**Product**
A low robot base on four omni wheels. It drives forward, sideways and diagonally, and turns on the spot.

**Who needs it and why**
- We make hobby and teaching robots and sell them through dealers to schools, clubs and home builders.
- Users want to learn how such a base moves, then add their own sensors and brackets.
- Dealers do the repairs. They must be able to change a wheel or a motor with hand tools, without glue or soldering.

**What it must do**
- Carry 0.5 kg on top.
- Take accessories on M3 screws at many places across the top.
- Reach 0.5 m/s on a level floor with the payload, and climb a 5 % ramp.
- Run for 2 hours on a charge, and charge fully within 4 hours.
- Survive a wheel being held still by a hand or a wall.
- Take commands over Bluetooth from a phone or laptop.

**Limits**
- Turns on the spot inside a 310 mm circle, to suit the lanes of club courses.
- No more than 75 mm high, switch included.
- At least 8 mm clear of the floor, for cables and door strips.
- No more than 1 kg ready to run, without payload.
- Used indoors on smooth, hard floors.

**Must fit**
- Our plug-top charger: 8.4 V, 1 A, 5.5 x 2.1 mm barrel plug, centre positive. Charging happens without opening the robot.

**Cost and making**
- 1,000 a year.
- This is a cheap product: a school should be able to buy several. Cost matters more than finish.
- We are a small kit workshop, used to flat sheet and bench assembly.
- Money for tooling is short. It can go only into pieces that recur several times in each robot.

# The design

**What the wheels have to carry**

I plan for 0.85 kg ready to run. With the payload that is 1.35 kg, or 13.2 N, so each wheel carries 3.3 N. Four wheels on a stiff frame never share evenly: on a slightly uneven floor two opposite wheels can take everything, 6.6 N each. That is my worst static case.

Along one axis only two wheels drive, while the other two roll sideways on their rollers. A 5 % ramp asks for 13.2 x 0.05 = 0.66 N. I allow the same again for rolling drag, which is an assumption to test. Each driving wheel then pulls 0.66 N.

**Motors that lie down**

The cheapest drive with enough pull is the common plastic gearmotor with a 48:1 gearbox: 200 rpm free and 0.08 N m at stall on 6 V. Its shaft leaves at right angles to the motor, so with the axle pointing outward the motor can stand up or lie along the rim. Its far end is 53 mm from the shaft. Standing on an axle 30 mm high it would reach 83 mm, over the 75 mm limit, so it lies down. In-line gearmotors would point at the centre, where I want the battery and board.

All four motors lie the same way round. Opposite gearboxes are 153 mm apart inside, which leaves room for a 37.5 mm wide battery pack beside a 60 mm board, both set on the diagonal.

**Why the wheels are 60 mm**

A gearbox reaches 11.25 mm below its axle. Under it come a 3 mm deck and 5.5 mm for the heads of the motor mounts. A 60 mm wheel leaves 30 - 11.25 - 3 - 5.5 = 10.25 mm to the floor. A 48 mm wheel would leave 4.25 mm, and even running free it would only just reach 0.5 m/s.

At 0.66 N and a 30 mm radius each driving wheel needs 0.02 N m on the ramp, a quarter of stall and my limit for lasting torque. On the level it needs half that. The wheel then turns at about 175 rpm, which is 0.55 m/s. A slower 120:1 gearbox would give 80 rpm and 0.25 m/s.

**Two rows of rollers, so the wheel rolls round**

Five barrel rollers in one row touch the floor over about 33 degrees each, 163 degrees of the whole turn. Between them a single row would drop onto its spokes. I put two rows 14.5 mm apart, staggered by 36 degrees, and each covers the other's gaps. The dip at the change-over is about 0.01 mm.

A robot holds 40 rollers and 16 wheel halves, so here tooling pays. The halves are ABS mouldings in two patterns, a body and a cover. The first of the three bolt holes sits 18 degrees off a spoke, so a row turned over about that bolt's line is already staggered, and the same two moulds serve every row.

Each roller is a TPE tread of 80 Shore A moulded over an acetal core that runs on a 2 mm steel pin. A solid rubber roller would rub on the pin and on the wheel's walls. The core stands 0.4 mm out of the tread at each end and takes the thrust there.

**Holding a gearmotor with flat sheet**

Folded brackets would need bending. Instead, two T-shaped plates from the decks' own 3 mm polycarbonate stand on either side of each gearbox. Their heads lie under the lower deck, and their tips pass through the upper one. Two M3 x 30 bolts run through plate, gearbox and plate into a tapped 3 mm steel plate. Loose nuts won't do: the lower bolt is 2.5 mm above the deck, and half a nut is 2.75 mm.

Each plate has 0.2 mm of play along its slot in the lower deck. With the two plates 21.8 mm apart, the axle can be out by about half a degree. The bolt holes in the plates are short upright slots, because sheet varies in thickness.

**The overhung shaft**

A die-cast zinc hub joins the gearmotor's double-flat shaft to the wheel. Its socket is a tight push fit near the floor only, and an axial screw clamps it. The estimated push is 40 to 140 N, and about 240 N at the tightest sizes, still to be tested.

The wheel's middle is 27 mm beyond the point where the shaft's flats begin. There, 3.3 N makes 90 N mm on a section modulus of about 10 mm³, so 9 MPa. With 25 % added for an off-centre payload it is 11 MPa, and about 23 MPa while two wheels carry everything. Acetal stands about 30 MPa in fatigue, but the sum leaves out the notch where the flats begin, and a factor of 1.3 there uses up the margin. An outer bearing would relieve the shaft, but it needs a bracket round every wheel. The overhang stays open: unless a sum with the notch stays under 30 MPa, that bearing must come.

**Decks that double as a pegboard**

Both decks are milled from 3 mm black polycarbonate, 245 mm across, with a cut-out for each wheel. Laser-cut acrylic would cost less and sag about a quarter less, but it may crack in a fall, and its broken edges can cut a child. A 1 mm cutter reaches every inner corner, and no mould or die is needed at this volume. Slots 3.4 mm wide at 10.3 mm pitch take M3 screws anywhere along their length. In the lower deck I leave out most of the slots under the battery and board, for stiffness.

Brass standoffs hold the decks 30 mm apart. The gearbox needs 22.5 mm. The board's tallest plug ends 19.6 mm above the lower deck, which leaves 10.4 mm for its leads to bend.

Polycarbonate too can crack from sharp corners, so the plate slots in the lower deck and the necks of the T-plates have round reliefs. The deck screws lock with a polyamide patch, since liquid lock attacks polycarbonate.

**Power, blocked wheels and leads**

The bought pack has two 18650 cells: 7.4 V x 2.6 Ah = 19 Wh. One board carries the controller, radio, motor bridges and a converter that feeds the motors 6.35 V. Of these, only the radio is in the model yet; the others have to be added before release. A stalled motor draws 0.9 A, within its bridge's 1 A. Its own resettable fuse is sure to open at 0.75 A.

The charging jack sits on a small board at the rim, between the decks. Motor leads end in plugs and are tied to the lower deck. The battery plug has two ways and the switch plug three, the middle one idle, so neither closes a circuit in the other's socket.

**Building and mending**

The T-plates stand in a nest and the lower deck drops over them. Nut plates, gearmotors and bolts follow, then standoffs, battery, boards and leads. The wheels are built separately and pushed on while the inner end of the shaft is backed up. The upper deck goes on last with four screws.

To change a wheel, the dealer takes out the screw in its centre and pulls it off with its hub. To refit it he lifts the upper deck, so that he can back up the shaft. A motor also needs its tie cut, its plug pulled and two bolts removed.

**Check against the brief**

- Movement: met while all four wheels touch, since each axis has two that drive along it, and all four together turn the robot on the spot.
- Payload of 0.5 kg: not shown until the shafts' sum has the notch in it. The sag of both slotted decks is to be tested.
- M3 accessories: met, by 18 cross slots and ten long ones.
- Speed and ramp: 0.55 m/s and 0.02 N m by calculation. Both rest on the assumed drag and are to be tested. The ramp leaves no margin on lasting torque, and a motor that draws an estimated 0.18 A running free and 0.9 A stalled takes 0.18 + 0.72 / 4 = 0.36 A there, just over the 0.35 A that its fuse is sure to hold. So the controller takes the diagonal as forward, where all four wheels pull: 1.32 / (4 x 0.707) = 0.47 N each, or 0.014 N m and about 0.31 A. A warm fuse holds less, so one that holds 0.31 A at the board's heat, yet is sure to open at a stall's 0.9 A, has to be chosen.
- Running time: 19 Wh at an estimated 7 W gives 2.7 hours, to be tested.
- Charging: about 3 hours at 1 A, an estimate. The 5.5 x 2.1 mm plug, centre positive, fits without opening the robot.
- Blocked wheel: 0.9 A stays within the bridge's 1 A and opens the fuse. Whether it opens before the motor overheats has to be worked out from its trip time, and tested.
- Bluetooth: met for laptops and Android phones, by the serial profile of a bought module. iPhones don't support that profile, so the module is a dual-mode one, which also has Bluetooth Low Energy, in the outline and on the pins of the common HC-06. For iPhones the need is still missed: an app that drives the robot over Low Energy has to be worked out.
- Turning circle: met, 279 mm over the rollers.
- Height: met, 67 mm at the switch lever.
- Floor clearance: met, 10 mm under the T-plates.
- Mass: 0.85 kg estimated, to be weighed.
- Repair: needs no glue or soldering, since I specify the spare motor with its capacitor, leads and plug already on. The pull that frees a hub is to be tested.
- Cost: not costed; parts, tools and labour have to be priced before release. Tooling goes only into wheel halves, rollers, cores and hubs, four or more of each a robot.

The weak spots are my own trade-offs. There is no suspension, so a wheel can lose grip on a poor floor. If the buyer's courses are that uneven, which is still to be asked, the frame needs a pivot. There are no encoders, so the heading drifts with differences between motors. Decks and T-plates of polycarbonate cost more and sag more than acrylic ones would. The toggle is the only stop by hand. The controller therefore also stops the motors when no command has come for half a second, as when the radio link drops, and phone and laptop repeat their command while the robot drives. The model that follows rolls on the diagonal, as the controller drives it. The app for iPhones, the shaft's notch, the unfinished board with its fuses, and the costing hold up the release.

design.py (build123d, millimetres) builds the pieces and their assembly, and ends with product, the parts list, where each made piece names the folder of its shop programs. Its other words: bodies: what moves as one, the first standing still; joins: how the copies of a body hold; joints: a tree, each at 0 in the pose drawn; couples: gears, screws, belts and cables; rolls: how it runs on the floor; cables: drawn only; order: each copy with the way it comes from, and how far; show: about six seconds of the product at work; along: threaded on before the wire is fixed; carries: the load of its use; yearly: how many are made in a year; spec: the ratings, loads, sizes and flows of such a product; drives: what moves each axis; tools: tool points with their payload. Part 1 of 2:

FILE: design.py
"""Four-wheel omni robot platform: two polycarbonate decks, four gearmotors, four double-row omni wheels, a battery pack and a control board."""
import functools
import math

from build123d import *


# Omni wheel
SPAN, INNER_SPAN = 275, 195
WHEEL_D = 60
AXLE_Z = WHEEL_D / 2
WHEEL_PHASES = (17, 16, 118, 19)  # the outer row's first spoke, on the right, far, left and near wheel
ROLLERS = 5  # in each row
ROLLER_D = 13
ROLLER_L = 18
CORE_END_D, CORE_WAIST_D = 4, 5.6  # the hard core in each roller; its waist keys the tread
CORE_NOSE, ROLLER_PLAY = 0.4, 0.5  # the core's ends stand out of the tread and take the drive's thrust
CORE_L = ROLLER_L + 2 * CORE_NOSE
ROLLER_EDGE = 0.8
CORE_BORE = 2.2
ROLLER_R = (WHEEL_D - ROLLER_D) / 2
PIN_D, PIN_L = 2, 24  # ISO 2338
SEAT_D, SEAT_L = 2.25, 25  # half-round seats in the notches' walls
STOP_T, STOP_W = 0.9, 4.5  # ribs that stop the pins' ends
ROW_T = 13
HALF_T = ROW_T / 2
ROW_PITCH = 14.5
RIM_R, RIM_HALF, RIM_EDGE = 29, 2.5, 1.2  # the spokes stay off the floor when a loaded roller sinks by its play
FACE_R, FACE_BLEND = 20, 10  # the flat face, from which the spokes thin toward the rim
NOTCH_W = CORE_L + ROLLER_PLAY
NOTCH_FLOOR, NOTCH_CORNER = 16.2, 17.7  # from the axle, at the middle and at the ends of a roller
NOTCH_DRAFT = 2
WALL, INSIDE_ROUND, ROOT_ROUND = 1.6, 0.5, 0.4
DRAFT, HOLE_DRAFT = 1, 0.6
CENTRE_HOLE = 4.5
BOLT_R = 8
BOLT_TURN = 90 / ROLLERS  # from a spoke: a row turned over about the first bolt is staggered by half a pitch
BOLT_HOLE = 3.2
POCKET_AF, POCKET_DRAFT = 5.42, 2  # an ISO 4032 M3 nut enters the mouth freely and is pressed tight at the floor
CENTRE_BOSS, BOLT_BOSS, NUT_BOSS, SMALL_BOSS, RIB = 7.2, 5.8, 8.6, 4.8, 1.2
PEG_D, PEG_H, PEG_HOLE = 2.4, 1.6, 2.6
PEG_R, PEG_ANGLES = 14, (216, 288)  # body to cover
BACK_PEG_R, BACK_PEG_TURN = 9.5, 168  # body to body
JOIN_R, JOIN_ANGLES = 9.5, (BOLT_TURN + 60, BOLT_TURN - 60)  # two screws from the body's back close each row
JOIN_HOLE, JOIN_SINK_D, JOIN_SEAT, JOIN_BOSS, JOIN_PILOT, JOIN_DEPTH = 2.4, 4.6, 2, 7.4, 1.7, 5.2
SPACER_D = 27  # the pad on a body's back that keeps the rows apart
WHEEL_W = ROW_PITCH + ROW_T
WHEEL_X = (SPAN - WHEEL_W) / 2

# Gearmotor, TT pattern; x runs from the motor to the output shaft, z along that shaft toward the wheel
BOX_W, BOX_T, BOX_FRONT, BOX_BACK, BOX_CORNER = 22.5, 18.8, 11.3, -26, 4
STALL_TORQUE, FREE_RPM = 0.08, 200  # N m and turns a minute at the output, at 6 V
BOX_MID = BOX_T / 2
BOX_WALL = 1.2
BULKHEAD_X = -23.8
NECK_END, NECK_D, NECK_T = -37.5, 22.4, 17.2
HOOK_X, HOOK, HOOK_H = -35.3, 4.4, 0.8
LUG_END, LUG_W, LUG_T, LUG_HOLE_X, LUG_HOLE = 17, 5.4, 3, 14.3, 3
FIX_X, FIX_PITCH, FIX_HOLE = -20.5, 17.5, 3.1
CASE_SCREW_X, CASE_SCREW_Y, CASE_SCREW_SINK = -23.2, 5.2, 1.8
SHAFT_D, SHAFT_FLAT, SHAFT_OUT = 5.4, 3.7, 9  # acetal; with the payload it bends at 11 MPa, and at 23 while two wheels carry all
SHAFT_PILOT, SHAFT_PILOT_DEPTH = 1.8, 7
MODULE, PRESSURE_ANGLE, BACKLASH = 0.5, 20, 0.08
PINION_TEETH, CROWN_TEETH, MIDDLE_TEETH, WHEEL_TEETH, LAST_TEETH, OUTPUT_TEETH = 8, 24, 15, 30, 9, 36  # 48:1
MIDDLE_SHIFT, LAST_SHIFT = 0.15, 0.3
GEAR_PIN_X = -MODULE * (LAST_TEETH + OUTPUT_TEETH) / 2
GEAR_PIN_D, GEAR_BORE, GEAR_HUB = 2, 2.1, 4
GEAR_LEVELS = (5, 6.7, 8.3, 10.5, 12.2, 14.1, 14.4, 16.9)  # faces of the gear stack, from the inner side
CAN_FRONT, CAN_L, CAN_D, CAN_T, CAN_WALL = -25.5, 20, 20.1, 15.1, 0.6  # size 130
CAN_BOSS_D, CAN_BOSS_H = 6.1, 1.6
CAP_L, CAP_BOSS_D, CAP_BOSS_H = 5, 10, 2
CAP_END = CAN_FRONT - CAN_L - CAP_L
ROTOR_D, ROTOR_L, ROTOR_X, COMMUTATOR_D = 12.6, 9, -35, 4
PINION_X, PINION_L = -20.5, 4.4
TAB_X, TAB_Y, TAB_W, TAB_TIP = -48, 5.6, 2, -1  # solder tabs, on the inner side
STRAP_T, STRAP_W, STRAP_HEAD_W, STRAP_START, STRAP_STEP = 0.7, 8.5, 12, -29.5, -40

# Decks
DECK_D, DECK_T, DECK_GAP = 245, 3, 30
SHEET_OVER = 0.7  # room for thicker sheet; extruded polycarbonate stays well within it
LOWER_TOP = AXLE_Z - BOX_W / 2  # the gearboxes lie on the lower deck
LOWER_Z = LOWER_TOP - DECK_T
UPPER_Z = LOWER_TOP + DECK_GAP
UPPER_TOP = UPPER_Z + DECK_T
CUTOUT_X, CUTOUT_W, CUTOUT_CORNER, HORN = 98.5, 85, 5, 4
STANDOFF_X, STANDOFF_Y, STANDOFF_AF, STANDOFF_THREAD = 92, 34.5, 5.5, 8
SCREW_HOLE = 3.4
DECK_CENTRE_HOLE = 10
LOBE_R, LOBE_HOLE = 107, 6.5
LOBE_SLOT_R, LOBE_SLOT_SIDE, LOBE_SLOT_L, LOBE_SLOT_W = 109.5, 25, 7, 4
GRID_TURN = -45  # the slots, the battery and the board lie on the diagonal
SLOT_W, SLOT_PITCH, SLOT_CORNER = 3.4, 10.3, 0.5  # the corners are milled with a 1 mm cutter
CROSS_SLOTS, CROSS_FIRST, CROSS_L, CROSS_CUT = 9, 14.3, 65, 5.5
CROSS_TRIM = 0.5  # leaves a web of one thickness beside a plate's slot
CROSS_AT = [CROSS_FIRST + k * SLOT_PITCH for k in range(CROSS_SLOTS)]
LONG_AT = [k * SLOT_PITCH for k in range(4, 9)]
LONG_LIMIT, LONG_LIMIT_AT_MOTOR = 83.5, 69  # the long slots end parallel to the cut-outs

# Motor plates
PLATE_W, PLATE_PROUD, PLATE_CORNER = 13, 4, 3.5
PLATE_HEAD_W, PLATE_HEAD_H, PLATE_RELIEF = 19, 5.5, 1.2
PLATE_SLOT_L = 4.2  # the head is pushed up against a deck of any stock thickness before the bolts are drawn
PLATE_PLAY, PLATE_FIT = 0.4, 0.2  # the closer play, along the lower deck's slots, holds each axle within half a degree
MOTOR_X = CUTOUT_X - DECK_T - BOX_T  # the gearbox's inner side
NUT_PLATE_T, NUT_PLATE_FOOT, NUT_PLATE_TOP, NUT_PLATE_DROP = 3, 17, 9, 0.2  # tapped for both motor bolts, whose points lift it off its shoulders
NUT_PLATE_HOLES = [(0, AXLE_Z - LOWER_Z + side * FIX_PITCH / 2) for side in (-1, 1)]

# Hub
HUB_D, FLANGE_D = 9.5, 22
FLANGE_T = 2.5  # such that the bolts end flush with the wheel's face
HUB_X = INNER_SPAN / 2
HUB_L = WHEEL_X - WHEEL_W / 2 - HUB_X
SOCKET_GRIP, SOCKET_DRAFT, SOCKET_LEAD, CAST_DRAFT = 0.03, 0.5, 0.4, 1.6
SOCKET_DEPTH = MOTOR_X + BOX_T + SHAFT_OUT - HUB_X
SPIGOT_D, SPIGOT_H, HUB_HOLE = CENTRE_HOLE - 0.2, 1.5, 2.4

# Toggle switch, M6 x 0.75 bush
BUSH_D, BUSH_H, PIVOT_Z = 6, 9, 6.9
BALL_D, LEVER_ROOT = 0.72 * BUSH_D, 0.34 * BUSH_D
SWITCH_L, SWITCH_W, SWITCH_H = 13.2, 7.9, 9.7
LEVER_L, LEVER_NECK, LEVER_TIP, LEVER_TILT = 11.5, 2.4, 3.2, 12.5
TERMINAL_PITCH, TERMINAL_L = 4.7, 4.2
PANEL_NUT_AF, PANEL_NUT_H, WASHER_D, WASHER_T = 8, 2, 11.5, 0.5
WASHER_TAB_R, WASHER_TAB_W, WASHER_TAB_H = 6.8, 2.2, 2  # its tab points up, since the deck has no hole for it

# Battery: two 18650 cells, IEC 61960 size 19/66, welded in series and sleeved with their protection board
PACK_L, PACK_W, PACK_T, PACK_EDGE = 70, 37.5, 19, 1.5
PACK_U = -CROSS_AT[2]
PAD_L, PAD_W, PAD_T = 60, 19, 1
BAND_W, BAND_T, BAND_HEAD, BAND_PITCH = 3.6, 1.2, (6.4, 6.2, 4.6), 40  # two ties round the pack and through two cross slots

# Control board
BOARD_L, BOARD_W, BOARD_T, BOARD_CORNER = 60, 80, 1.6, 3
BOARD_HOLES_X, BOARD_HOLES_Y, BOARD_HOLE = 51, 70, 3.2
BOARD_U = CROSS_AT[3] - BOARD_HOLES_X / 2
BOARD_SPACER_D, BOARD_SPACER_H = 6, 4
BOARD_Z = LOWER_TOP + BOARD_SPACER_H
MOTOR_SOCKETS = ((-5.5, 35, 0), (-15.5, 35, 0), (-15.5, -35, 180), (-5.5, -35, 180))  # x, y and turn
BATTERY_SOCKET, SWITCH_SOCKET = (-24.5, 25, 90), (-24.5, 7, 90)
RADIO_SOCKET = (8.5, 9, 180)
XH = dict(ways=2, pitch=2.5, pin=0.64, hole=1.0, length=7.4, width=5.75, aside=-0.5, height=7, mated=9.8)  # JST B2B-XH-A and XHP-2
VH = dict(ways=2, pitch=3.96, pin=1.14, hole=1.7, length=7.9, width=8.5, aside=-0.5, height=9.4, mated=14)  # JST B2P-VH and VHR-2N
VH3 = dict(VH, ways=3, length=11.8)  # JST B3P-VH and VHR-3N; the middle way is idle, so neither the switch's plug nor the battery's closes a circuit on the other's socket
PH = dict(ways=2, pitch=2, pin=0.5, hole=0.75, length=5.9, width=4.5, aside=-0.55, height=6, mated=8)  # JST B2B-PH-K and PHR-2
PIN_TAIL, PLUG_GRIP, PLUG_WALL, PLUG_FLOOR, PLUG_KEY = 3.2, 0.04, 0.75, 2, 1.5
HEADER_PITCH, HEADER_PIN, HEADER_HOLE, HEADER_L, HEADER_BAR, HEADER_DEPTH = 2.54, 0.64, 1.0, 8.5, 2.5, 6
HEADER_BEND = 1.5  # from a right-angle strip's row of legs to its body
RADIO_L, RADIO_W, RADIO_T = 37, 15.5, 1.2

# Charging board, between the decks at the rim of the far lobe
CHARGE_L, CHARGE_W, CHARGE_HOLES = 32, 26, 23
CHARGE_SOCKET = (0, 8, 0)  # for the pack's charging lead
JACK_W, JACK_H, JACK_L, JACK_BLOCK, JACK_FRONT, JACK_AXIS = 9, 11, 14.5, 3.5, 13.7, 6.5  # for a 5.5 x 2.1 barrel plug, IEC 60130-10
JACK_MOUTH, JACK_PIN, JACK_DEEP, JACK_PROUD = 6.4, 2, 9.5, 0.5
JACK_LEGS = ((0, 0, 0), (0, -6, 0), (4.7, -3, 90))  # centre pin, sleeve and switch: x, y and turn
JACK_LEG, JACK_SLOT = (2.4, 0.4, 3.5), (3, 1)
JACK_Y = JACK_FRONT - CHARGE_W / 2 - JACK_PROUD

# Leads and ties
MOTOR_LEAD, POWER_LEAD = 1.3, 1.6  # 0.25 and 0.5 mm2
TIE_W, TIE_T, TIE_HEAD, TIE_SLOT_L = 2.5, 1, (4.7, 5, 3.6), 6
TIE_OUTER, TIE_INNER, TIE_AHEAD = LONG_AT[2] + SLOT_PITCH / 2, LONG_AT[0] + SLOT_PITCH / 2, 53
MOTOR_TIES = ((BOARD_U + MOTOR_SOCKETS[0][0], TIE_AHEAD, 90), (-32, TIE_INNER, 0), (BOARD_U + MOTOR_SOCKETS[2][0], -TIE_AHEAD, 90), (32, -TIE_INNER, 180))  # u, v and turn
CHARGE_TIE = (-13, TIE_OUTER, 0)

# Fasteners
M3, PAN_D, PAN_H = 3, 5.6, 2.4  # ISO 7045
NUT_AF, NUT_H = 5.5, 2.4  # ISO 4032; every M3 is tightened to 0.15 N m over its lock's drag, about 15 MPa on the plastics
LOCK_D, LOCK_H = 5.2, 4  # ISO 10511
POINTED_D, POINTED_HEAD_D, POINTED_HEAD_H = 2.2, 4.2, 1.8
DECK_SCREW_L, BOARD_SCREW_L, BOLT_L, JOIN_SCREW_L, AXIAL_SCREW_L, CASE_SCREW_L = 8, 14, 30, 6.5, 13, 13

UP = (Align.CENTER, Align.CENTER, Align.MIN)
DOWN = (Align.CENTER, Align.CENTER, Align.MAX)


def polar(r, angle):
    return r * math.cos(math.radians(angle)), r * math.sin(math.radians(angle))


def lean(height, angle=DRAFT):
    return height * math.tan(math.radians(angle))


def cored(d, depth, draft=HOLE_DRAFT):
    """A moulded hole from z = 0 up, of diameter d at its far end."""
    with BuildPart() as hole:
        Cone(d / 2 + lean(depth, draft), d / 2, depth, align=UP)
    return hole.part


# ---------------------------------------------------------------- decks and motor plates

def deck_face(short_slots, left_out=(), first_long=0, room=0):
    """Outline, slots and holes that both decks share. short_slots: by how much cross slots are cut short beside a motor plate. room: left free behind the inner plates."""
    with BuildSketch() as face:
        Circle(DECK_D / 2)
        with PolarLocations(CUTOUT_X, 4):
            Rectangle(DECK_D / 4, CUTOUT_W, align=(Align.MIN, Align.CENTER), mode=Mode.SUBTRACT)
        fillet(face.vertices().filter_by(lambda v: math.hypot(v.X, v.Y) < DECK_D / 2 - 1), CUTOUT_CORNER)
        fillet(face.vertices().filter_by(lambda v: math.hypot(v.X, v.Y) > DECK_D / 2 - 1 and min(abs(v.X), abs(v.Y)) > 1), HORN)
        with PolarLocations(0, 4):
            with Locations((STANDOFF_X, STANDOFF_Y), (STANDOFF_X, -STANDOFF_Y)):
                Circle(SCREW_HOLE / 2, mode=Mode.SUBTRACT)
        Circle(DECK_CENTRE_HOLE / 2, mode=Mode.SUBTRACT)
        with PolarLocations(LOBE_R, 4, GRID_TURN):
            Circle(LOBE_HOLE / 2, mode=Mode.SUBTRACT)
        with PolarLocations(0, 2, GRID_TURN):
            for k, u in enumerate(CROSS_AT):
                cut = short_slots.get(k, 0)
                if k not in left_out:
                    with Locations((u, cut / 2)):
                        SlotOverall(CROSS_L - cut, SLOT_W, rotation=90, mode=Mode.SUBTRACT)
        with PolarLocations(0, 2, GRID_TURN):
            add(long_slots(first_long, room), mode=Mode.SUBTRACT)
    return face.sketch


def long_slots(first, room):
    """One group of five, from the given one on, with slanted ends; three of them stop short of a motor plate."""
    full, short = LONG_LIMIT * math.sqrt(2), (LONG_LIMIT_AT_MOTOR - room) * math.sqrt(2)
    ends = ((short, full), (full, full), (full, short), (full, short), (full, full))
    with BuildSketch() as slots:
        for v, (left, right) in zip(LONG_AT[first:], ends[first:]):
            low, high = v - SLOT_W / 2, v + SLOT_W / 2
            Polygon((low - left, low), (right - low, low), (right - high, high), (high - left, high), align=None)
        fillet(slots.vertices(), SLOT_CORNER)
    return slots.sketch


def plate_slots(room):
    """Middle and width of the slot for an inner motor plate and of the notch for an outer one. Plates of any stock thickness grow away from the gearbox."""
    inner = DECK_T + SHEET_OVER + room
    return ((MOTOR_X - inner / 2, -FIX_X), inner + PLATE_PLAY), ((CUTOUT_X, -FIX_X), 2 * DECK_T + PLATE_PLAY)


def make_upper_deck():
    shared = deck_face({5: CROSS_TRIM, 6: CROSS_CUT})
    with BuildPart() as deck:
        with BuildSketch():
            add(shared)
            for middle, wide in plate_slots(0):
                with PolarLocations(0, 4), Locations(middle):
                    RectangleRounded(wide, PLATE_W + PLATE_PLAY, SLOT_CORNER, mode=Mode.SUBTRACT)
        extrude(amount=DECK_T)
    return deck.part


def make_lower_deck():
    shared = deck_face(dict.fromkeys((5, 6), CROSS_CUT + NUT_PLATE_T), left_out=(1, 2, 3), first_long=2, room=NUT_PLATE_T)  # solid sheet under and beside the battery and the board
    with BuildPart() as deck:
        with BuildSketch():
            add(shared)
            for middle, wide in plate_slots(NUT_PLATE_T):
                with PolarLocations(0, 4), Locations(middle):
                    Rectangle(wide, PLATE_W + PLATE_FIT, mode=Mode.SUBTRACT)
                    with GridLocations(wide, PLATE_W + PLATE_FIT, 2, 2):
                        Circle(PLATE_RELIEF / 2, mode=Mode.SUBTRACT)
            with PolarLocations(LOBE_SLOT_R, 4, GRID_TURN):
                with GridLocations(0, 2 * LOBE_SLOT_SIDE, 1, 2):
                    SlotOverall(LOBE_SLOT_L, LOBE_SLOT_W, mode=Mode.SUBTRACT)
            with Locations(*[(place.position.X, place.position.Y) for place in BOARD_FIXINGS]):
                Circle(SCREW_HOLE / 2, mode=Mode.SUBTRACT)
            with Locations(*[GRID * on_board(*tie) for tie in MOTOR_TIES]), GridLocations(0, SLOT_PITCH, 1, 2):
                SlotOverall(TIE_SLOT_L, SLOT_W, mode=Mode.SUBTRACT)
        extrude(amount=DECK_T)
    return deck.part


def make_motor_plate():
    """A T whose head lies under the lower deck (y = 0) and whose tip stands through the upper one."""
    with BuildPart() as plate:
        with BuildSketch() as face:
            Rectangle(PLATE_W, UPPER_TOP + PLATE_PROUD - LOWER_Z, align=(Align.CENTER, Align.MIN))
            Rectangle(PLATE_HEAD_W, PLATE_HEAD_H, align=(Align.CENTER, Align.MAX))
            fillet(face.vertices().group_by(Axis.Y)[-1], PLATE_CORNER)
            fillet(face.vertices().group_by(Axis.Y)[0], PLATE_CORNER / 2)
            with GridLocations(PLATE_W, 0, 2, 1):
                Circle(PLATE_RELIEF / 2, mode=Mode.SUBTRACT)  # no sharp root in polycarbonate
            with Locations((0, AXLE_Z - LOWER_Z)):
                with GridLocations(0, FIX_PITCH, 1, 2):
                    SlotOverall(PLATE_SLOT_L, BOLT_HOLE, rotation=90, mode=Mode.SUBTRACT)
        extrude(amount=DECK_T)
    return plate.part


def make_nut_plate():
    """The nut for both bolts of a gearmotor. Its tongue stands in the lower deck's slot behind the inner plate, its shoulders on the deck."""
    shoulder, top = DECK_T + NUT_PLATE_DROP, AXLE_Z - LOWER_Z + (FIX_PITCH + NUT_PLATE_TOP) / 2
    with BuildPart() as plate:
        with BuildSketch() as face:
            Polygon((0, 0), (PLATE_W / 2 - 0.8, 0), (PLATE_W / 2, 0.8), (PLATE_W / 2, shoulder), (NUT_PLATE_FOOT / 2, shoulder), (NUT_PLATE_TOP / 2, top), (0, top), align=None)
            mirror(about=Plane.YZ)
            fillet(face.vertices().group_by(Axis.Y)[-1].filter_by(lambda v: abs(v.X) > 1), PLATE_CORNER)
            fillet(face.vertices().filter_by(lambda v: abs(v.X) > PLATE_W / 2 + 1), SLOT_CORNER)
            with Locations(*NUT_PLATE_HOLES):
                Circle(M3 / 2, mode=Mode.SUBTRACT)
        extrude(amount=NUT_PLATE_T)
    return plate.part


# ---------------------------------------------------------------- omni wheel

def notch(wall):
    """The room for one roller, on the x axis, grown by wall."""
    side, out = NOTCH_W / 2 + wall, WHEEL_D / 2 + 2
    with BuildPart() as cutter:
        with BuildSketch() as face:
            with BuildLine():
                Polyline((NOTCH_CORNER - wall * 0.8, side), (out, side), (out, -side), (NOTCH_CORNER - wall * 0.8, -side))
                ThreePointArc((NOTCH_CORNER - wall * 0.8, -side), (NOTCH_FLOOR - wall, 0), (NOTCH_CORNER - wall * 0.8, side))
            make_face()
            fillet(face.vertices().group_by(Axis.X)[0], 0.3 + wall)
        extrude(amount=ROW_T, dir=(0, 0, 1), taper=-NOTCH_DRAFT)
    return cutter.part


def creases(part):
    """The sharp edges of a part, but for those in its seam at z = 0."""
    normals = {}
    for face in part.faces():
        for edge in face.edges():
            normals.setdefault(edge, []).append(face.normal_at(edge @ 0.5))
    return [edge for edge, sides in normals.items() if (edge @ 0.5).Z > 0.01 and sides[0].get_angle(sides[-1]) > 15]


@functools.cache
def half_row(wall=0):
    """Half a row, from its seam at z = 0: a disc that thins to the rim, with five spokes. With wall: the room inside it."""
    cutter = notch(wall)
    rim, top = RIM_R - wall, HALF_T - wall
    shoulder = RIM_HALF - 0.7 * wall
    with BuildPart() as form:
        with BuildSketch(Plane.XZ) as section:
            Polygon((0, 0), (rim, 0), (rim - lean(shoulder, NOTCH_DRAFT), shoulder), (FACE_R - 0.2 * wall, top), (0, top), align=None)
            fillet(section.vertices().sort_by(Axis.X)[-2], RIM_EDGE - wall / 2)
            fillet(section.vertices().group_by(Axis.Y)[-1].sort_by(Axis.X)[-1], FACE_BLEND - wall)
        revolve(axis=Axis.Z)
        with PolarLocations(0, ROLLERS, 180 / ROLLERS):
            add(cutter, mode=Mode.SUBTRACT)
        if wall:
            fillet(creases(form.part), INSIDE_ROUND)
    return form.part


def half_shell(skin, bosses):
    """Hollows skin, leaving the pins' stops and the given bosses, which grow toward the face by their draft."""
    inside = half_row(WALL)
    with BuildPart() as room:
        add(inside)
        extrude(bosses, amount=HALF_T, taper=-DRAFT, mode=Mode.SUBTRACT)
        fillet(creases(room.part), ROOT_ROUND)
        with BuildSketch():
            with PolarLocations(ROLLER_R + STOP_W / 2 - PIN_D / 2 - STOP_T / 2, ROLLERS, 180 / ROLLERS):
                with GridLocations(0, SEAT_L + STOP_T, 1, 2):
                    SlotOverall(STOP_W, STOP_T)
        extrude(amount=HALF_T, taper=-DRAFT, mode=Mode.SUBTRACT)
    with BuildPart() as shell:
        add(skin)
        add(room.part, mode=Mode.SUBTRACT)
        with PolarLocations(ROLLER_R, ROLLERS, 180 / ROLLERS):
            Cylinder(SEAT_D / 2, SEAT_L, rotation=(90, 0, 0), mode=Mode.SUBTRACT)
    return shell.part


def cover_outside():
    """Half a row with three pockets for the nuts."""
    skin = half_row()
    with BuildPart() as cover:
        add(skin)
        with BuildSketch(Plane.XY.offset(HALF_T - NUT_H)):
            with PolarLocations(BOLT_R, 3, -BOLT_TURN):
                RegularPolygon(POCKET_AF / 2, 6, major_radius=False, rotation=30)
        extrude(amount=NUT_H, taper=-POCKET_DRAFT, mode=Mode.SUBTRACT)
    return cover.part


def make_omni_wheel_cover():
    with BuildSketch() as bosses:
        Circle(NUT_BOSS / 2)
        with PolarLocations(BOLT_R, 3, -BOLT_TURN):
            Circle(NUT_BOSS / 2)
        fillet(bosses.vertices().filter_by(lambda v: math.hypot(v.X, v.Y) < BOLT_R), 1)
        with Locations(*[polar(PEG_R, -a) for a in PEG_ANGLES], *[polar(JOIN_R, -a) for a in JOIN_ANGLES]):
            Circle(SMALL_BOSS / 2)
    shell = half_shell(cover_outside(), bosses.sketch)
    with BuildPart() as cover:
        add(shell)
        add(cored(CENTRE_HOLE, HALF_T), mode=Mode.SUBTRACT)
        with PolarLocations(BOLT_R, 3, -BOLT_TURN):
            add(cored(BOLT_HOLE, HALF_T - NUT_H), mode=Mode.SUBTRACT)
        with Locations(*[polar(PEG_R, -a) for a in PEG_ANGLES]):
            add(cored(PEG_HOLE - 0.1, HALF_T - WALL), mode=Mode.SUBTRACT)
        with Locations(*[polar(JOIN_R, -a) for a in JOIN_ANGLES]):
            add(cored(JOIN_PILOT, JOIN_DEPTH), mode=Mode.SUBTRACT)
    return cover.part


def body_outside():
    """Half a row with the pad and the peg that meet the other body, and two wells for screw heads."""
    skin, well = half_row(), ROW_PITCH / 2 - JOIN_SEAT
    with BuildPart() as body:
        add(skin)
        with Locations((0, 0, HALF_T)):
            Cone(SPACER_D / 2, SPACER_D / 2 - 0.3, ROW_PITCH / 2 - HALF_T, align=UP)
        with Locations((*polar(BACK_PEG_R, BOLT_TURN + BACK_PEG_TURN), ROW_PITCH / 2)):
            Cone(PEG_D / 2, PEG_D / 2 - 0.1, PEG_H, align=UP)
        with Locations(*[(*polar(JOIN_R, a), JOIN_SEAT) for a in JOIN_ANGLES]):
            Cone(JOIN_SINK_D / 2, JOIN_SINK_D / 2 + lean(well), well, align=UP, mode=Mode.SUBTRACT)
    return body.part


def make_omni_wheel_body():
    """The inner half of a row. Two go back to back, one turned over about the line through the first bolt hole."""
    back = ROW_PITCH / 2
    with BuildSketch() as bosses:
        Circle(CENTRE_BOSS / 2)
        with PolarLocations(BOLT_R, 3, BOLT_TURN):
            Circle(BOLT_BOSS / 2)
        with PolarLocations(BOLT_R / 2, 3, BOLT_TURN):
            Rectangle(BOLT_R, 2 * RIB)
        with Locations(*[polar(JOIN_R, a) for a in JOIN_ANGLES]):
            Circle(JOIN_BOSS / 2)
        with Locations(*[polar(PEG_R, a) for a in PEG_ANGLES]):
            Circle(PEG_D / 2 + 0.3)
    shell = half_shell(body_outside(), bosses.sketch)
    with BuildPart() as body:
        add(shell)
        with Locations(*[polar(PEG_R, a) for a in PEG_ANGLES]):
            Cone(PEG_D / 2 - 0.1, PEG_D / 2, PEG_H, align=DOWN)
        with Locations(polar(BACK_PEG_R, BOLT_TURN - BACK_PEG_TURN)):
            add(cored(PEG_HOLE, back), mode=Mode.SUBTRACT)
        add(cored(CENTRE_HOLE, back), mode=Mode.SUBTRACT)
        with PolarLocations(BOLT_R, 3, BOLT_TURN):
            add(cored(BOLT_HOLE, back), mode=Mode.SUBTRACT)
        with Locations(*[polar(JOIN_R, a) for a in JOIN_ANGLES]):
            add(cored(JOIN_HOLE, JOIN_SEAT), mode=Mode.SUBTRACT)
    return body.part


def core_outside():
    """A spindle, thickest at its waist."""
    with BuildPart() as spindle:
        with BuildSketch(Plane.XZ):
            Polygon((0, -CORE_L / 2), (CORE_END_D / 2, -CORE_L / 2), (CORE_WAIST_D / 2, 0), (CORE_END_D / 2, CORE_L / 2), (0, CORE_L / 2), align=None)
        revolve(axis=Axis.Z)
    return spindle.part


def make_roller_core():
    """The roller's bearing: its bore runs on the pin and its ends on the notch's walls."""
    spindle = core_outside()
    with BuildPart() as core:
        add(spindle)
        with Locations(Location(), FLIP):
            Cone(CORE_BORE / 2, CORE_BORE / 2 + lean(CORE_L / 2, HOLE_DRAFT), CORE_L / 2, align=UP, mode=Mode.SUBTRACT)
    return core.part


def roller_outside():
    """A barrel whose flank is an arc of the wheel's circle."""
    end = math.sqrt((WHEEL_D / 2) ** 2 - (ROLLER_L / 2) ** 2) - ROLLER_R
    with BuildPart() as barrel:
        with BuildSketch(Plane.XZ) as section:
            with BuildLine():
                Polyline((end, -ROLLER_L / 2), (0, -ROLLER_L / 2), (0, ROLLER_L / 2), (end, ROLLER_L / 2))
                ThreePointArc((end, ROLLER_L / 2), (ROLLER_D / 2, 0), (end, -ROLLER_L / 2))
            make_face()
            fillet(section.vertices().group_by(Axis.X)[-1], ROLLER_EDGE)
        revolve(axis=Axis.Z)
    return barrel.part


def make_omni_roller():
    """The tread, moulded over its core."""
    barrel, spindle = roller_outside(), core_outside()
    with BuildPart() as roller:
        add(barrel)
        add(spindle, mode=Mode.SUBTRACT)
    return roller.part


def flatted(d, flats):
    """A circle with two flats."""
    with BuildSketch() as face:
        Circle(d / 2)
        Rectangle(flats, d + 1, mode=Mode.INTERSECT)
    return face.sketch


def hub_outside():
    """Boss, flange and the spigot for the wheel."""
    under, root, tip = HUB_L - FLANGE_T, HUB_D / 2, SPIGOT_D / 2 - lean(SPIGOT_H, CAST_DRAFT)
    with BuildPart() as hub:
        with BuildSketch(Plane.XZ) as section:
            Polygon((0, 0), (root - lean(under, CAST_DRAFT), 0), (root, under), (FLANGE_D / 2 - lean(FLANGE_T), under), (FLANGE_D / 2, HUB_L), (SPIGOT_D / 2, HUB_L),
                    (tip, HUB_L + SPIGOT_H - 0.3), (tip - 0.3, HUB_L + SPIGOT_H), (0, HUB_L + SPIGOT_H), align=None)
            fillet(section.vertices().filter_by(lambda v: v.X > 0 and v.Y < HUB_L - 1), 0.4)
        revolve(axis=Axis.Z)
    return hub.part


def make_hub():
    """Its socket, at z = 0, is pressed onto the 5.4 mm double-flat shaft of a TT gearmotor."""
    blank, under = hub_outside(), HUB_L - FLANGE_T
    play = 2 * lean(SOCKET_DEPTH, SOCKET_DRAFT) - SOCKET_GRIP
    socket, mouth = (flatted(SHAFT_D + wider, SHAFT_FLAT + wider) for wider in (play, play + 2 * SOCKET_LEAD))
    with BuildPart() as hub:
        add(blank)
        extrude(socket, amount=SOCKET_DEPTH, taper=SOCKET_DRAFT, mode=Mode.SUBTRACT)
        extrude(mouth, amount=SOCKET_LEAD + 0.1, taper=45, mode=Mode.SUBTRACT)
        add(cored(HUB_HOLE, HUB_L + SPIGOT_H, CAST_DRAFT), mode=Mode.SUBTRACT)
        with Locations((0, 0, under)):
            with PolarLocations(BOLT_R, 3):
                add(cored(BOLT_HOLE, FLANGE_T), mode=Mode.SUBTRACT)
    return hub.part


# ---------------------------------------------------------------- gearmotor, bought complete

@functools.cache
def teeth(count, shift=0.0):
    """Involute spur teeth, the first on the x axis."""
    angle = math.radians(PRESSURE_ANGLE)
    base, root, tip = MODULE * count / 2 * math.cos(angle), MODULE * (count / 2 - 1.25 + shift), MODULE * (count / 2 + 1 + shift)
    involute = lambda a: math.tan(a) - a
    half = lambda r: math.degrees((math.pi / 2 + 2 * shift * math.tan(angle) - BACKLASH / MODULE / 2) / count + involute(angle) - involute(math.acos(min(base / r, 1))))
    foot = max(base, root)
    flank = (foot, (foot + tip) / 2, tip)
    with BuildLine() as tooth:
        for side in (-1, 1):
            ThreePointArc(*[polar(r, side * half(r)) for r in flank])
            if root < foot:
                Line(polar(root, side * half(root)), polar(foot, side * half(foot)))
        Line(polar(tip, -half(tip)), polar(tip, half(tip)))
        Line(polar(root, half(root)), polar(root, 360 / count - half(root)))
    with BuildSketch() as face:
        make_face([place * edge for place in PolarLocations(0, count) for edge in tooth.edges()])
    return face.sketch


def along_motor(x):
    """The plane across the motor's axis at x; its own x is the gearbox's z."""
    return Plane((x, 0, BOX_MID), x_dir=(0, 0, 1), z_dir=(1, 0, 0))


@functools.cache
def gearbox():
    """Both halves of the case as one: gear room, bulkhead, and the neck that cradles the motor."""
    neck, can = flatted(NECK_D, NECK_T), flatted(CAN_D, CAN_T)
    fixings = [(FIX_X, side * FIX_PITCH / 2) for side in (-1, 1)]
    screws = [(CASE_SCREW_X, side * CASE_SCREW_Y) for side in (-1, 1)]
    with BuildPart() as box:
        with BuildSketch() as outline:
            with Locations((BOX_BACK, 0)):
                Rectangle(BOX_FRONT - BOX_BACK, BOX_W, align=(Align.MIN, Align.CENTER))
            fillet(outline.vertices().group_by(Axis.X)[-1], BOX_CORNER)
        extrude(amount=BOX_T)
        fillet(box.edges().filter_by(Plane.XY).filter_by(lambda e: e.center().X > BOX_BACK + 1), 0.6)
        extrude(along_motor(NECK_END) * neck, amount=BOX_BACK - NECK_END)
        with Locations((HOOK_X, 0, BOX_MID)):
            Box(HOOK, HOOK, NECK_T + 2 * HOOK_H)
        with Locations((GEAR_PIN_X, 0, BOX_T)):
            Cylinder(2, 1.8, align=UP)  # locating peg
        with Locations((BOX_FRONT, 0, BOX_MID)):
            Box(LUG_END - BOX_FRONT, LUG_W, LUG_T, align=(Align.MIN, Align.CENTER, Align.MAX))
        with BuildSketch(Plane.XY.offset(BOX_WALL)) as room:
            with Locations((BULKHEAD_X, 0)):
                Rectangle(BOX_FRONT - BOX_WALL - BULKHEAD_X, BOX_W - 2 * BOX_WALL, align=(Align.MIN, Align.CENTER))
            fillet(room.vertices().group_by(Axis.X)[-1], BOX_CORNER - BOX_WALL)
            with Locations(*fixings, *screws):
                Circle(2.4, mode=Mode.SUBTRACT)
            with Locations(*[(BULKHEAD_X, y) for _, y in fixings]):
                Rectangle(2 * (FIX_X - BULKHEAD_X), 5, mode=Mode.SUBTRACT)
        extrude(amount=BOX_T - 2 * BOX_WALL, mode=Mode.SUBTRACT)
        extrude(along_motor(NECK_END) * can, amount=CAN_FRONT - NECK_END, mode=Mode.SUBTRACT)
        with BuildSketch(along_motor(CAN_FRONT)):
            Circle(CAN_BOSS_D / 2)
        extrude(amount=BULKHEAD_X - CAN_FRONT + 0.1, mode=Mode.SUBTRACT)
        Cylinder(SHAFT_D / 2 + 0.05, BOX_T, align=UP, mode=Mode.SUBTRACT)  # the output shaft's plain bearings
        with Locations((GEAR_PIN_X, 0, BOX_MID)):
            Cylinder(GEAR_PIN_D / 2, BOX_T - 1, mode=Mode.SUBTRACT)
        with Locations(*fixings):
            Cylinder(FIX_HOLE / 2, BOX_T, align=UP, mode=Mode.SUBTRACT)
        with Locations((LUG_HOLE_X, 0)):
            Cylinder(LUG_HOLE / 2, BOX_T, align=UP, mode=Mode.SUBTRACT)
        with Locations(*[(x, y, BOX_T) for x, y in screws]):
            Cylinder(1.8, CASE_SCREW_SINK, align=DOWN, mode=Mode.SUBTRACT)
            Cylinder(1, CASE_SCREW_SINK + CASE_SCREW_L + 1, align=DOWN, mode=Mode.SUBTRACT)
    return box.part


def case_half(keep):
    whole = gearbox()
    with BuildPart() as half:
        add(whole)
        split(bisect_by=Plane.XY.offset(BOX_MID), keep=keep)
    return half.part


def make_gearbox_case():
    return case_half(Keep.BOTTOM)


def make_gearbox_lid():
    return case_half(Keep.TOP)


def make_gear_pin():
    with BuildPart() as pin:
        with Locations((0, 0, BOX_MID)):
            Cylinder(GEAR_PIN_D / 2, BOX_T - 1)
    return pin.part


def compound_gear(foot, wheel, pinion):
    """A wheel and a pinion, each (teeth, from, to), on a hub that begins at foot."""
    with BuildPart() as gear:
        with Locations((0, 0, foot)):
            Cylinder(GEAR_HUB / 2, wheel[1] - foot, align=UP)
        for face, low, high in (wheel, pinion):
            extrude(Plane.XY.offset(low) * face, amount=high - low, dir=(0, 0, 1))
        Cylinder(GEAR_BORE / 2, BOX_T, align=UP, mode=Mode.SUBTRACT)
    return gear.part


def make_crown_gear():
    pitch_r, rim, tooth_h = MODULE * CROWN_TEETH / 2, 1, 1.05
    with BuildSketch() as disc:
        Circle(pitch_r + rim)
    blank = compound_gear(BOX_WALL + 0.1, (disc.sketch, GEAR_LEVELS[0], GEAR_LEVELS[1]), (teeth(MIDDLE_TEETH, MIDDLE_SHIFT), GEAR_LEVELS[1], GEAR_LEVELS[3]))
    with BuildPart() as tooth:
        with BuildSketch(Plane.YZ.offset(pitch_r - 0.05)):
            Polygon((-0.55, GEAR_LEVELS[1]), (0.55, GEAR_LEVELS[1]), (0.15, GEAR_LEVELS[1] + tooth_h), (-0.15, GEAR_LEVELS[1] + tooth_h), align=None)
        extrude(amount=rim)
    with BuildPart() as gear:
        add(blank)
        with PolarLocations(0, CROWN_TEETH):
            add(tooth.part)
    return gear.part


def make_second_gear():
    return compound_gear(2 * BOX_WALL + 0.3, (teeth(WHEEL_TEETH, -MIDDLE_SHIFT), GEAR_LEVELS[2], GEAR_LEVELS[3]), (teeth(MIDDLE_TEETH, MIDDLE_SHIFT), GEAR_LEVELS[3], GEAR_LEVELS[6] - 0.2))


def make_third_gear():
    return compound_gear(GEAR_LEVELS[3] + 0.1, (teeth(WHEEL_TEETH, -MIDDLE_SHIFT), GEAR_LEVELS[4], GEAR_LEVELS[5]), (teeth(LAST_TEETH, LAST_SHIFT), GEAR_LEVELS[5], BOX_T - BOX_WALL - 0.1))


def make_output_gear():
    """The last wheel, in one piece with the double-flat shaft that carries the hub."""
    wheel, flats = teeth(OUTPUT_TEETH, -LAST_SHIFT), flatted(SHAFT_D, SHAFT_FLAT)
    with BuildPart() as gear:
        extrude(Plane.XY.offset(GEAR_LEVELS[6]) * wheel, amount=GEAR_LEVELS[7] - GEAR_LEVELS[6], dir=(0, 0, 1))
        with Locations((0, 0, GEAR_LEVELS[7])):
            Cylinder(SHAFT_D / 2 + 1, BOX_T - BOX_WALL - 0.1 - GEAR_LEVELS[7], align=UP)
            Cylinder(SHAFT_D / 2, BOX_T + 1 - GEAR_LEVELS[7], align=UP)
        extrude(Plane.XY.offset(BOX_T) * flats, amount=SHAFT_OUT)
        Cylinder(GEAR_PIN_D / 2, BOX_T + 1, align=UP, mode=Mode.SUBTRACT)
        with Locations((0, 0, BOX_T + SHAFT_OUT)):
            Cylinder(SHAFT_PILOT / 2, SHAFT_PILOT_DEPTH, align=DOWN, mode=Mode.SUBTRACT)
    return gear.part


def make_output_axle():
    with BuildPart() as axle:
        with Locations((0, 0, BOX_MID)):
            Cylinder(GEAR_PIN_D / 2, BOX_T + 2)
    return axle.part


def make_inner_shaft():
    flats = flatted(SHAFT_D, SHAFT_FLAT)
    with BuildPart() as shaft:
        extrude(flats, amount=-SHAFT_OUT)
        with Locations((0, 0, -1)):
            Cylinder(SHAFT_D / 2, 2 * BOX_WALL + 1, align=UP)
        with Locations((0, 0, BOX_WALL + 0.1)):
            Cylinder(SHAFT_D / 2 + 1, BOX_WALL, align=UP)
        with Locations((0, 0, -1)):
            Cylinder(GEAR_PIN_D / 2, BOX_T, align=UP, mode=Mode.SUBTRACT)
    return shaft.part


def make_motor_can():
    """The motor's pieces lie along z, which is the gearbox's x."""
    outside, inside = flatted(CAN_D, CAN_T), flatted(CAN_D - 2 * CAN_WALL, CAN_T - 2 * CAN_WALL)
    with BuildPart() as can:
        extrude(Plane.XY.offset(CAN_FRONT) * outside, amount=-CAN_L)
        with Locations((0, 0, CAN_FRONT)):
            Cylinder(CAN_BOSS_D / 2, CAN_BOSS_H, align=UP)  # front bush
        extrude(Plane.XY.offset(CAN_FRONT - CAN_WALL) * inside, amount=-CAN_L, mode=Mode.SUBTRACT)
        Cylinder(GEAR_BORE / 2, -2 * CAP_END, mode=Mode.SUBTRACT)
    return can.part


def make_motor_magnet():
    with BuildPart() as magnet:
        with BuildSketch(Plane.XY.offset(ROTOR_X)):
            Circle(CAN_D / 2 - CAN_WALL)
            Circle(ROTOR_D / 2 + 0.4, mode=Mode.SUBTRACT)
            Rectangle(ROTOR_D - 1, CAN_D, align=(Align.CENTER, Align.MIN), mode=Mode.INTERSECT)
        extrude(amount=ROTOR_L / 2 + 1.5, both=True)
    return magnet.part


def make_motor_brushes():
    """Two leaves that bear on the commutator and end outside as solder tabs."""
    tip, on = TAB_TIP - BOX_MID, COMMUTATOR_D / 2 + 0.05
    with BuildPart() as brushes:
        with BuildSketch(Plane.XY.offset(TAB_X)):
            Polygon((tip, TAB_Y), (-5.5, TAB_Y), (-2, on), (2, on), (2, on + 0.3), (-1.9, on + 0.3), (-5.4, TAB_Y + 0.3), (tip, TAB_Y + 0.3), align=None)
            mirror(about=Plane.XZ)
        extrude(amount=TAB_W / 2, both=True)
    return brushes.part


def make_motor_cap():
    outside, inside, brushes = flatted(CAN_D, CAN_T), flatted(CAN_D - 2, CAN_T - 2), make_motor_brushes()
    with BuildPart() as cap:
        extrude(Plane.XY.offset(CAP_END) * outside, amount=CAP_L)
        fillet(cap.edges().group_by(Axis.Z)[0], 1)
        with Locations((0, 0, CAP_END)):
            Cylinder(CAP_BOSS_D / 2, CAP_BOSS_H, align=DOWN)  # rear bush
        extrude(Plane.XY.offset(CAP_END + 1) * inside, amount=CAP_L, mode=Mode.SUBTRACT)
        with Locations((0, 0, CAP_END - CAP_BOSS_H + 0.4)):
            Cylinder(GEAR_BORE / 2, CAP_L, align=UP, mode=Mode.SUBTRACT)
        add(brushes, mode=Mode.SUBTRACT)
    return cap.part


def make_motor_rotor():
    """Shaft, three wound poles and the commutator."""
    rear = CAP_END - CAP_BOSS_H + 0.5
    with BuildPart() as rotor:
        with Locations((0, 0, rear)):
            Cylinder(GEAR_PIN_D / 2, PINION_X + PINION_L - rear, align=UP)
        with BuildSketch(Plane.XY.offset(ROTOR_X)):
            Circle(ROTOR_D / 2)
            with PolarLocations(ROTOR_D / 2, 3, 60):
                Rectangle(ROTOR_D / 2, 1.6, mode=Mode.SUBTRACT)
        extrude(amount=ROTOR_L / 2, both=True)
        with Locations((0, 0, ROTOR_X)):
            with PolarLocations(ROTOR_D / 4 + 0.2, 3):
                Box(3.2, 4.4, ROTOR_L + 4)  # windings
            Cylinder(COMMUTATOR_D / 2, 2 * (CAN_FRONT - CAN_WALL - 0.1 - ROTOR_X))
            Cylinder(COMMUTATOR_D / 2, ROTOR_X - CAP_END - 1.1, align=DOWN)
    return rotor.part


def make_motor_pinion():
    face = teeth(PINION_TEETH)
    with BuildPart() as pinion:
        extrude(Plane.XY.offset(PINION_X) * face, amount=PINION_L, dir=(0, 0, 1))
        Cylinder(GEAR_PIN_D / 2, -2 * CAP_END, mode=Mode.SUBTRACT)
    return pinion.part


def make_motor_strap():
    """A milky band round the end cap, whose two windows catch the hooks on the neck."""
    rear, half = CAP_END - CAP_BOSS_H, NECK_T / 2
    with BuildPart() as strap:
        with BuildSketch(Plane.XZ) as band:
            with Locations((0, STRAP_START)):
                Rectangle(2 * (half + STRAP_T), STRAP_START - rear + STRAP_T, align=(Align.CENTER, Align.MAX))
            fillet(band.vertices().group_by(Axis.Y)[0], 3 + STRAP_T)
            with Locations((0, rear)):
                RectangleRounded(2 * half, -rear, 3, align=(Align.CENTER, Align.MIN), mode=Mode.SUBTRACT)
        extrude(amount=STRAP_HEAD_W / 2, both=True)
        with Locations(*[(0, side * (STRAP_W + STRAP_HEAD_W) / 2, STRAP_STEP) for side in (-1, 1)]):
            Box(NECK_D, STRAP_HEAD_W, CAN_L, align=DOWN, mode=Mode.SUBTRACT)
        with Locations((0, 0, HOOK_X + 0.2)):
            Box(NECK_D, HOOK + 0.4, HOOK + 0.4, mode=Mode.SUBTRACT)
    return strap.part


def make_motor_capacitor():
    """A ceramic disc whose legs are soldered to the two tabs."""
    x = TAB_TIP - BOX_MID + 0.3
    with BuildPart() as capacitor:
        with Locations((x - 0.6, 0, TAB_X + 1.5)):
            Cylinder(2.2, 1.6, rotation=(0, 90, 0))
        with Locations((x, 0, TAB_X)):
            Cylinder(0.25, 2 * TAB_Y, rotation=(90, 0, 0))
    return capacitor.part


# ---------------------------------------------------------------- fasteners

def pan_screw(d, length, head_d, head_h, point):
    with BuildPart() as screw:
        with BuildSketch(Plane.XZ):
            with BuildLine():
                Polyline((0.29 * head_d, head_h), (0, head_h), (0, -length), (max(d / 2 - point, 0.2), -length), (d / 2, point - length), (d / 2, 0), (head_d / 2, 0), (head_d / 2, 0.42 * head_h))
                RadiusArc((head_d / 2, 0.42 * head_h), (0.29 * head_d, head_h), -0.65 * head_h)
            make_face()
        revolve(axis=Axis.Z)
        with BuildSketch(Plane.XY.offset(head_h)):
            Rectangle(0.52 * head_d, 0.16 * head_d)
            Rectangle(0.16 * head_d, 0.52 * head_d)
        extrude(amount=-0.6 * head_h, mode=Mode.SUBTRACT)  # cross recess
    return screw.part


def make_deck_screw():
    return pan_screw(M3, DECK_SCREW_L, PAN_D, PAN_H, 0.35)


def make_board_screw():
    return pan_screw(M3, BOARD_SCREW_L, PAN_D, PAN_H, 0.35)


def make_bolt():
    return pan_screw(M3, BOLT_L, PAN_D, PAN_H, 0.35)


def make_joining_screw():
    return pan_screw(POINTED_D, JOIN_SCREW_L, POINTED_HEAD_D, POINTED_HEAD_H, 1.75)


def make_axial_screw():
    return pan_screw(POINTED_D, AXIAL_SCREW_L, POINTED_HEAD_D, POINTED_HEAD_H, 1.75)


def make_case_screw():
    return pan_screw(2, CASE_SCREW_L, 3.4, 1.5, 1.5)


def hexagon(across, height, bore, turn=0):
    """A hexagon bar with turned ends."""
    with BuildPart() as bar:
        Cylinder(0.59 * across, height, align=UP)
        chamfer(bar.edges().filter_by(GeomType.CIRCLE), min(0.08 * across, height / 4))
        with BuildSketch():
            RegularPolygon(across / 2, 6, major_radius=False, rotation=turn)
        extrude(amount=height, mode=Mode.INTERSECT)
        if bore:
            Cylinder(bore / 2, height, align=UP, mode=Mode.SUBTRACT)
    return bar.part


def make_nut():
    return hexagon(NUT_AF, NUT_H, M3)


def make_lock_nut():
    body = make_nut()
    with BuildPart() as nut:
        add(body)
        with Locations((0, 0, NUT_H)):
            Cylinder(LOCK_D / 2, LOCK_H - NUT_H, align=UP)  # collar round the nylon insert
        fillet(nut.edges().group_by(Axis.Z)[-1], 0.4)
        Cylinder(M3 / 2, LOCK_H, align=UP, mode=Mode.SUBTRACT)
    return nut.part


def make_standoff():
    bar = hexagon(STANDOFF_AF, DECK_GAP, 0, turn=30)
    with BuildPart() as standoff:
        add(bar)
        with Locations((0, 0, 0), (0, 0, DECK_GAP - STANDOFF_THREAD)):
            Cylinder(M3 / 2, STANDOFF_THREAD, align=UP, mode=Mode.SUBTRACT)
    return standoff.part


def make_roller_pin():
    with BuildPart() as pin:
        Cylinder(PIN_D / 2, PIN_L, align=UP)
        chamfer(pin.edges().filter_by(GeomType.CIRCLE), 0.2)
    return pin.part


def ring(outside, bore, height):
    with BuildPart() as part:
        Cylinder(outside / 2, height, align=UP)
        Cylinder(bore / 2, height, align=UP, mode=Mode.SUBTRACT)
    return part.part


def make_board_spacer():
    return ring(BOARD_SPACER_D, BOARD_HOLE, BOARD_SPACER_H)


# ---------------------------------------------------------------- toggle switch

def make_toggle_bush():
    with BuildPart() as bush:
        Box(SWITCH_L, SWITCH_W, 0.6, align=DOWN)  # steel cover over the case
        Cylinder(BUSH_D / 2, BUSH_H, align=UP)
        chamfer(bush.edges().group_by(Axis.Z)[-1], 0.4)
        with Locations((0, 0, PIVOT_Z - BALL_D / 2 - 0.05)):
            Cylinder(BALL_D / 2 + 0.05, BUSH_H, align=UP, mode=Mode.SUBTRACT)
    return bush.part


def make_toggle_case():
    with BuildPart() as case:
        with Locations((0, 0, -0.6)):
            Box(SWITCH_L - 0.4, SWITCH_W - 0.4, SWITCH_H - 0.6, align=DOWN)
        chamfer(case.edges().group_by(Axis.Z)[0], 0.5)
    return case.part

def make_toggle_terminals():
    with BuildPart() as terminals:
        with Locations((0, 0, -SWITCH_H - TERMINAL_L / 2)):
            with GridLocations(TERMINAL_PITCH, 0, 3, 1):
                Box(0.8, 2, TERMINAL_L)
        with Locations((0, 0, -SWITCH_H - 0.65 * TERMINAL_L)):
            Cylinder(0.6, SWITCH_L, rotation=(0, 90, 0), mode=Mode.SUBTRACT)
    return terminals.part


def make_toggle_lever():
    with BuildPart() as lever:
        with Locations(Location((0, 0, PIVOT_Z), (0, -LEVER_TILT, 0))):  # leaning outward: off
            Sphere(BALL_D / 2)
            Cone(LEVER_ROOT / 2, LEVER_NECK / 2, LEVER_L, align=UP)
            with Locations((0, 0, LEVER_L)):
                Sphere(LEVER_TIP / 2)
    return lever.part


def make_toggle_nut():
    return hexagon(PANEL_NUT_AF, PANEL_NUT_H, BUSH_D)


def make_toggle_washer():
    disc = ring(WASHER_D, BUSH_D + 0.2, WASHER_T)
    with BuildPart() as washer:
        add(disc)
        with Locations((WASHER_TAB_R, 0, 0)):
            Box(WASHER_T, WASHER_TAB_W, WASHER_TAB_H, align=(Align.MAX, Align.CENTER, Align.MIN))
            Box(WASHER_TAB_R - PANEL_NUT_AF / 2, WASHER_TAB_W, WASHER_T, align=(Align.MAX, Align.CENTER, Align.MIN))
    return washer.part


# ---------------------------------------------------------------- battery, board and plugs

def make_battery_pack():
    """Its cells lie along y, and both pairs of leads leave the end at +y; z = 0 is its underside."""
    with BuildPart() as pack:
        with BuildSketch(Plane.XZ), Locations((0, PACK_T / 2)):
            SlotOverall(PACK_W, PACK_T)
        extrude(amount=PACK_L / 2, both=True)
        fillet(pack.edges().filter_by(Plane.XZ), PACK_EDGE)
    return pack.part


def make_battery_pad():
    with BuildPart() as pad:
        Box(PAD_W, PAD_L, PAD_T, align=UP)
    return pad.part


def make_battery_tie():
    """Over the pack and under the deck between two cross slots; z = 0 is the deck's top."""
    wide, top = CROSS_AT[4] - CROSS_AT[0] - SLOT_W, PAD_T + PACK_T
    with BuildPart() as tie:
        with BuildSketch(Plane.XZ) as loop:
            with Locations((0, (top - DECK_T) / 2)):
                Rectangle(wide + 2 * BAND_T, top + DECK_T + 2 * BAND_T)
                Rectangle(wide, top + DECK_T, mode=Mode.SUBTRACT)
            levels = loop.vertices().group_by(Axis.Y)
            for corners, radius in ((levels[0], BAND_T), (levels[2], PACK_T / 2), (levels[3], PACK_T / 2 + BAND_T)):
                fillet(corners, radius)
        extrude(amount=BAND_W / 2, both=True)
        with Locations((0, 0, top)):
            Box(*BAND_HEAD, align=UP)
    return tie.part


def on_board(x, y, turn):
    return Pos(x, y) * Rot(0, 0, turn)


def make_control_board():
    with BuildPart() as board:
        with BuildSketch():
            RectangleRounded(BOARD_L, BOARD_W, BOARD_CORNER)
            with GridLocations(BOARD_HOLES_X, BOARD_HOLES_Y, 2, 2):
                Circle(BOARD_HOLE / 2, mode=Mode.SUBTRACT)
            for places, kind in ((MOTOR_SOCKETS, XH), ((BATTERY_SOCKET,), VH), ((SWITCH_SOCKET,), VH3)):
                with Locations(*[on_board(*place) for place in places]), GridLocations(kind["pitch"], 0, kind["ways"], 1):
                    Circle(kind["hole"] / 2, mode=Mode.SUBTRACT)
            with Locations(on_board(*RADIO_SOCKET)), GridLocations(HEADER_PITCH, 0, 4, 1):
                Circle(HEADER_HOLE / 2, mode=Mode.SUBTRACT)
        extrude(amount=BOARD_T)
    return board.part


def make_charging_board():
    with BuildPart() as board:
        with BuildSketch():
            RectangleRounded(CHARGE_L, CHARGE_W, BOARD_CORNER)
            with GridLocations(CHARGE_HOLES, 0, 2, 1):
                Circle(BOARD_HOLE / 2, mode=Mode.SUBTRACT)
            with Locations(on_board(*CHARGE_SOCKET)), GridLocations(PH["pitch"], 0, PH["ways"], 1):
                Circle(PH["hole"] / 2, mode=Mode.SUBTRACT)
            with Locations(*[on_board(x, JACK_Y + y, turn) for x, y, turn in JACK_LEGS]):
                SlotOverall(*JACK_SLOT, mode=Mode.SUBTRACT)
        extrude(amount=BOARD_T)
    return board.part


def make_charging_jack():
    """A barrel socket with its centre pin and three legs; the plug enters from -y."""
    with BuildPart() as jack:
        with BuildSketch(Plane.XZ.offset(JACK_FRONT)):
            Rectangle(JACK_W, JACK_AXIS, align=(Align.CENTER, Align.MIN))
            with Locations((0, JACK_AXIS)):
                Circle(JACK_W / 2 - 0.4)
        extrude(amount=-JACK_L)
        with Locations((0, -JACK_FRONT, 0)):
            Box(JACK_W, JACK_BLOCK, JACK_H, align=(Align.CENTER, Align.MIN, Align.MIN))
        with Locations(Location((0, JACK_DEEP - JACK_FRONT, JACK_AXIS), (90, 0, 0))):
            Cylinder(JACK_MOUTH / 2, JACK_DEEP, align=UP, mode=Mode.SUBTRACT)
            Cylinder(JACK_PIN / 2, JACK_DEEP - 1, align=UP)
        with Locations(*[on_board(*leg) for leg in JACK_LEGS]):
            Box(*JACK_LEG, align=DOWN)
        with Locations(on_board(*JACK_LEGS[2])):
            Box(*JACK_LEG, align=UP)  # the switch's leg runs up the side
    return jack.part


def socket(ways, pitch, pin, length, width, aside, height, **_):
    """A shrouded header with a keyway."""
    with BuildPart() as part:
        with Locations((0, aside, 0)):
            Box(length, width, height, align=UP)
        with Locations((0, aside, PLUG_FLOOR)):
            Box(length - 2 * PLUG_WALL, width - 2 * PLUG_WALL, height, align=UP, mode=Mode.SUBTRACT)
        with Locations((0, aside + width / 2, PLUG_FLOOR)):
            Box(PLUG_KEY, width, height, align=UP, mode=Mode.SUBTRACT)
        with Locations((0, 0, -PIN_TAIL)):
            with GridLocations(pitch, 0, ways, 1):
                Cylinder(pin / 2, PIN_TAIL + height - 1, align=UP)
    return part.part


def plug(ways, pitch, pin, length, width, aside, height, mated, **_):
    """The crimp housing that goes into it, with its key and a rim to grip."""
    with BuildPart() as part:
        with Locations((0, aside, PLUG_FLOOR)):
            Box(length - 2 * PLUG_WALL, width - 2 * PLUG_WALL + PLUG_GRIP, mated - PLUG_FLOOR, align=UP)  # tight in the shroud
            Box(PLUG_KEY - 0.2, width / 2, mated - PLUG_FLOOR, align=(Align.CENTER, Align.MIN, Align.MIN))
        with Locations((0, aside, mated)):
            Box(length, width - 2 * PLUG_WALL, 1, align=DOWN)
        with GridLocations(pitch, 0, ways, 1):
            Cylinder(pin / 2, height, align=UP, mode=Mode.SUBTRACT)
    return part.part


def make_motor_socket():
    return socket(**XH)


def make_motor_plug():
    return plug(**XH)


def make_power_socket():
    return socket(**VH)


def make_power_plug():
    return plug(**VH)


def make_switch_socket():
    return socket(**VH3)


def make_switch_plug():
    return plug(**VH3)


def make_charging_socket():
    return socket(**PH)


def make_charging_plug():
    return plug(**PH)


def make_radio_socket():
    """A right-angle strip that lies on the board and opens toward -y."""
    with BuildPart() as strip:
        with Locations((0, -HEADER_BEND, 0)):
            Box(4 * HEADER_PITCH, HEADER_L, HEADER_BAR, align=(Align.CENTER, Align.MAX, Align.MIN))
        with Locations((0, 0, HEADER_BAR / 2)), GridLocations(HEADER_PITCH, 0, 4, 1):
            Cylinder(HEADER_PIN / 2, PIN_TAIL + HEADER_BAR / 2, align=DOWN)
            with Locations((0, HEADER_PIN / 2 + 0.1, 0)):
                Box(HEADER_PIN + 0.1, HEADER_BEND + HEADER_PIN, HEADER_PIN, align=(Align.CENTER, Align.MAX, Align.CENTER))
            with Locations((0, -HEADER_BEND - HEADER_L, 0)):
                Box(HEADER_PIN, HEADER_DEPTH + 0.5, HEADER_PIN - PLUG_GRIP, align=(Align.CENTER, Align.MIN, Align.CENTER), mode=Mode.SUBTRACT)
    return strip.part


def make_radio_module():
    """A serial Bluetooth module on its carrier, with a right-angle header whose pins point to +y. The header's bar rests on the board, and the antenna reaches out over its edge."""
    toward_antenna = (Align.CENTER, Align.MAX, Align.MIN)
    with BuildPart() as module:
        with Locations((0, 0, HEADER_BAR / 2)), GridLocations(HEADER_PITCH, 0, 4, 1):
            Box(HEADER_PIN, HEADER_DEPTH, HEADER_PIN, align=(Align.CENTER, Align.MIN, Align.CENTER))
        Box(4 * HEADER_PITCH, HEADER_BAR, HEADER_BAR, align=toward_antenna)
        with Locations((0, 0, HEADER_BAR)):
            Box(RADIO_W, RADIO_L, RADIO_T, align=toward_antenna)
            with Locations((0, -RADIO_L / 2 - 4.5, RADIO_T)):
                Box(13, 27, 0.8, align=UP)
                with Locations((0, 8, 0), (0, -1, 0)):
                    Box(8, 6, 1.8, align=UP)
    return module.part
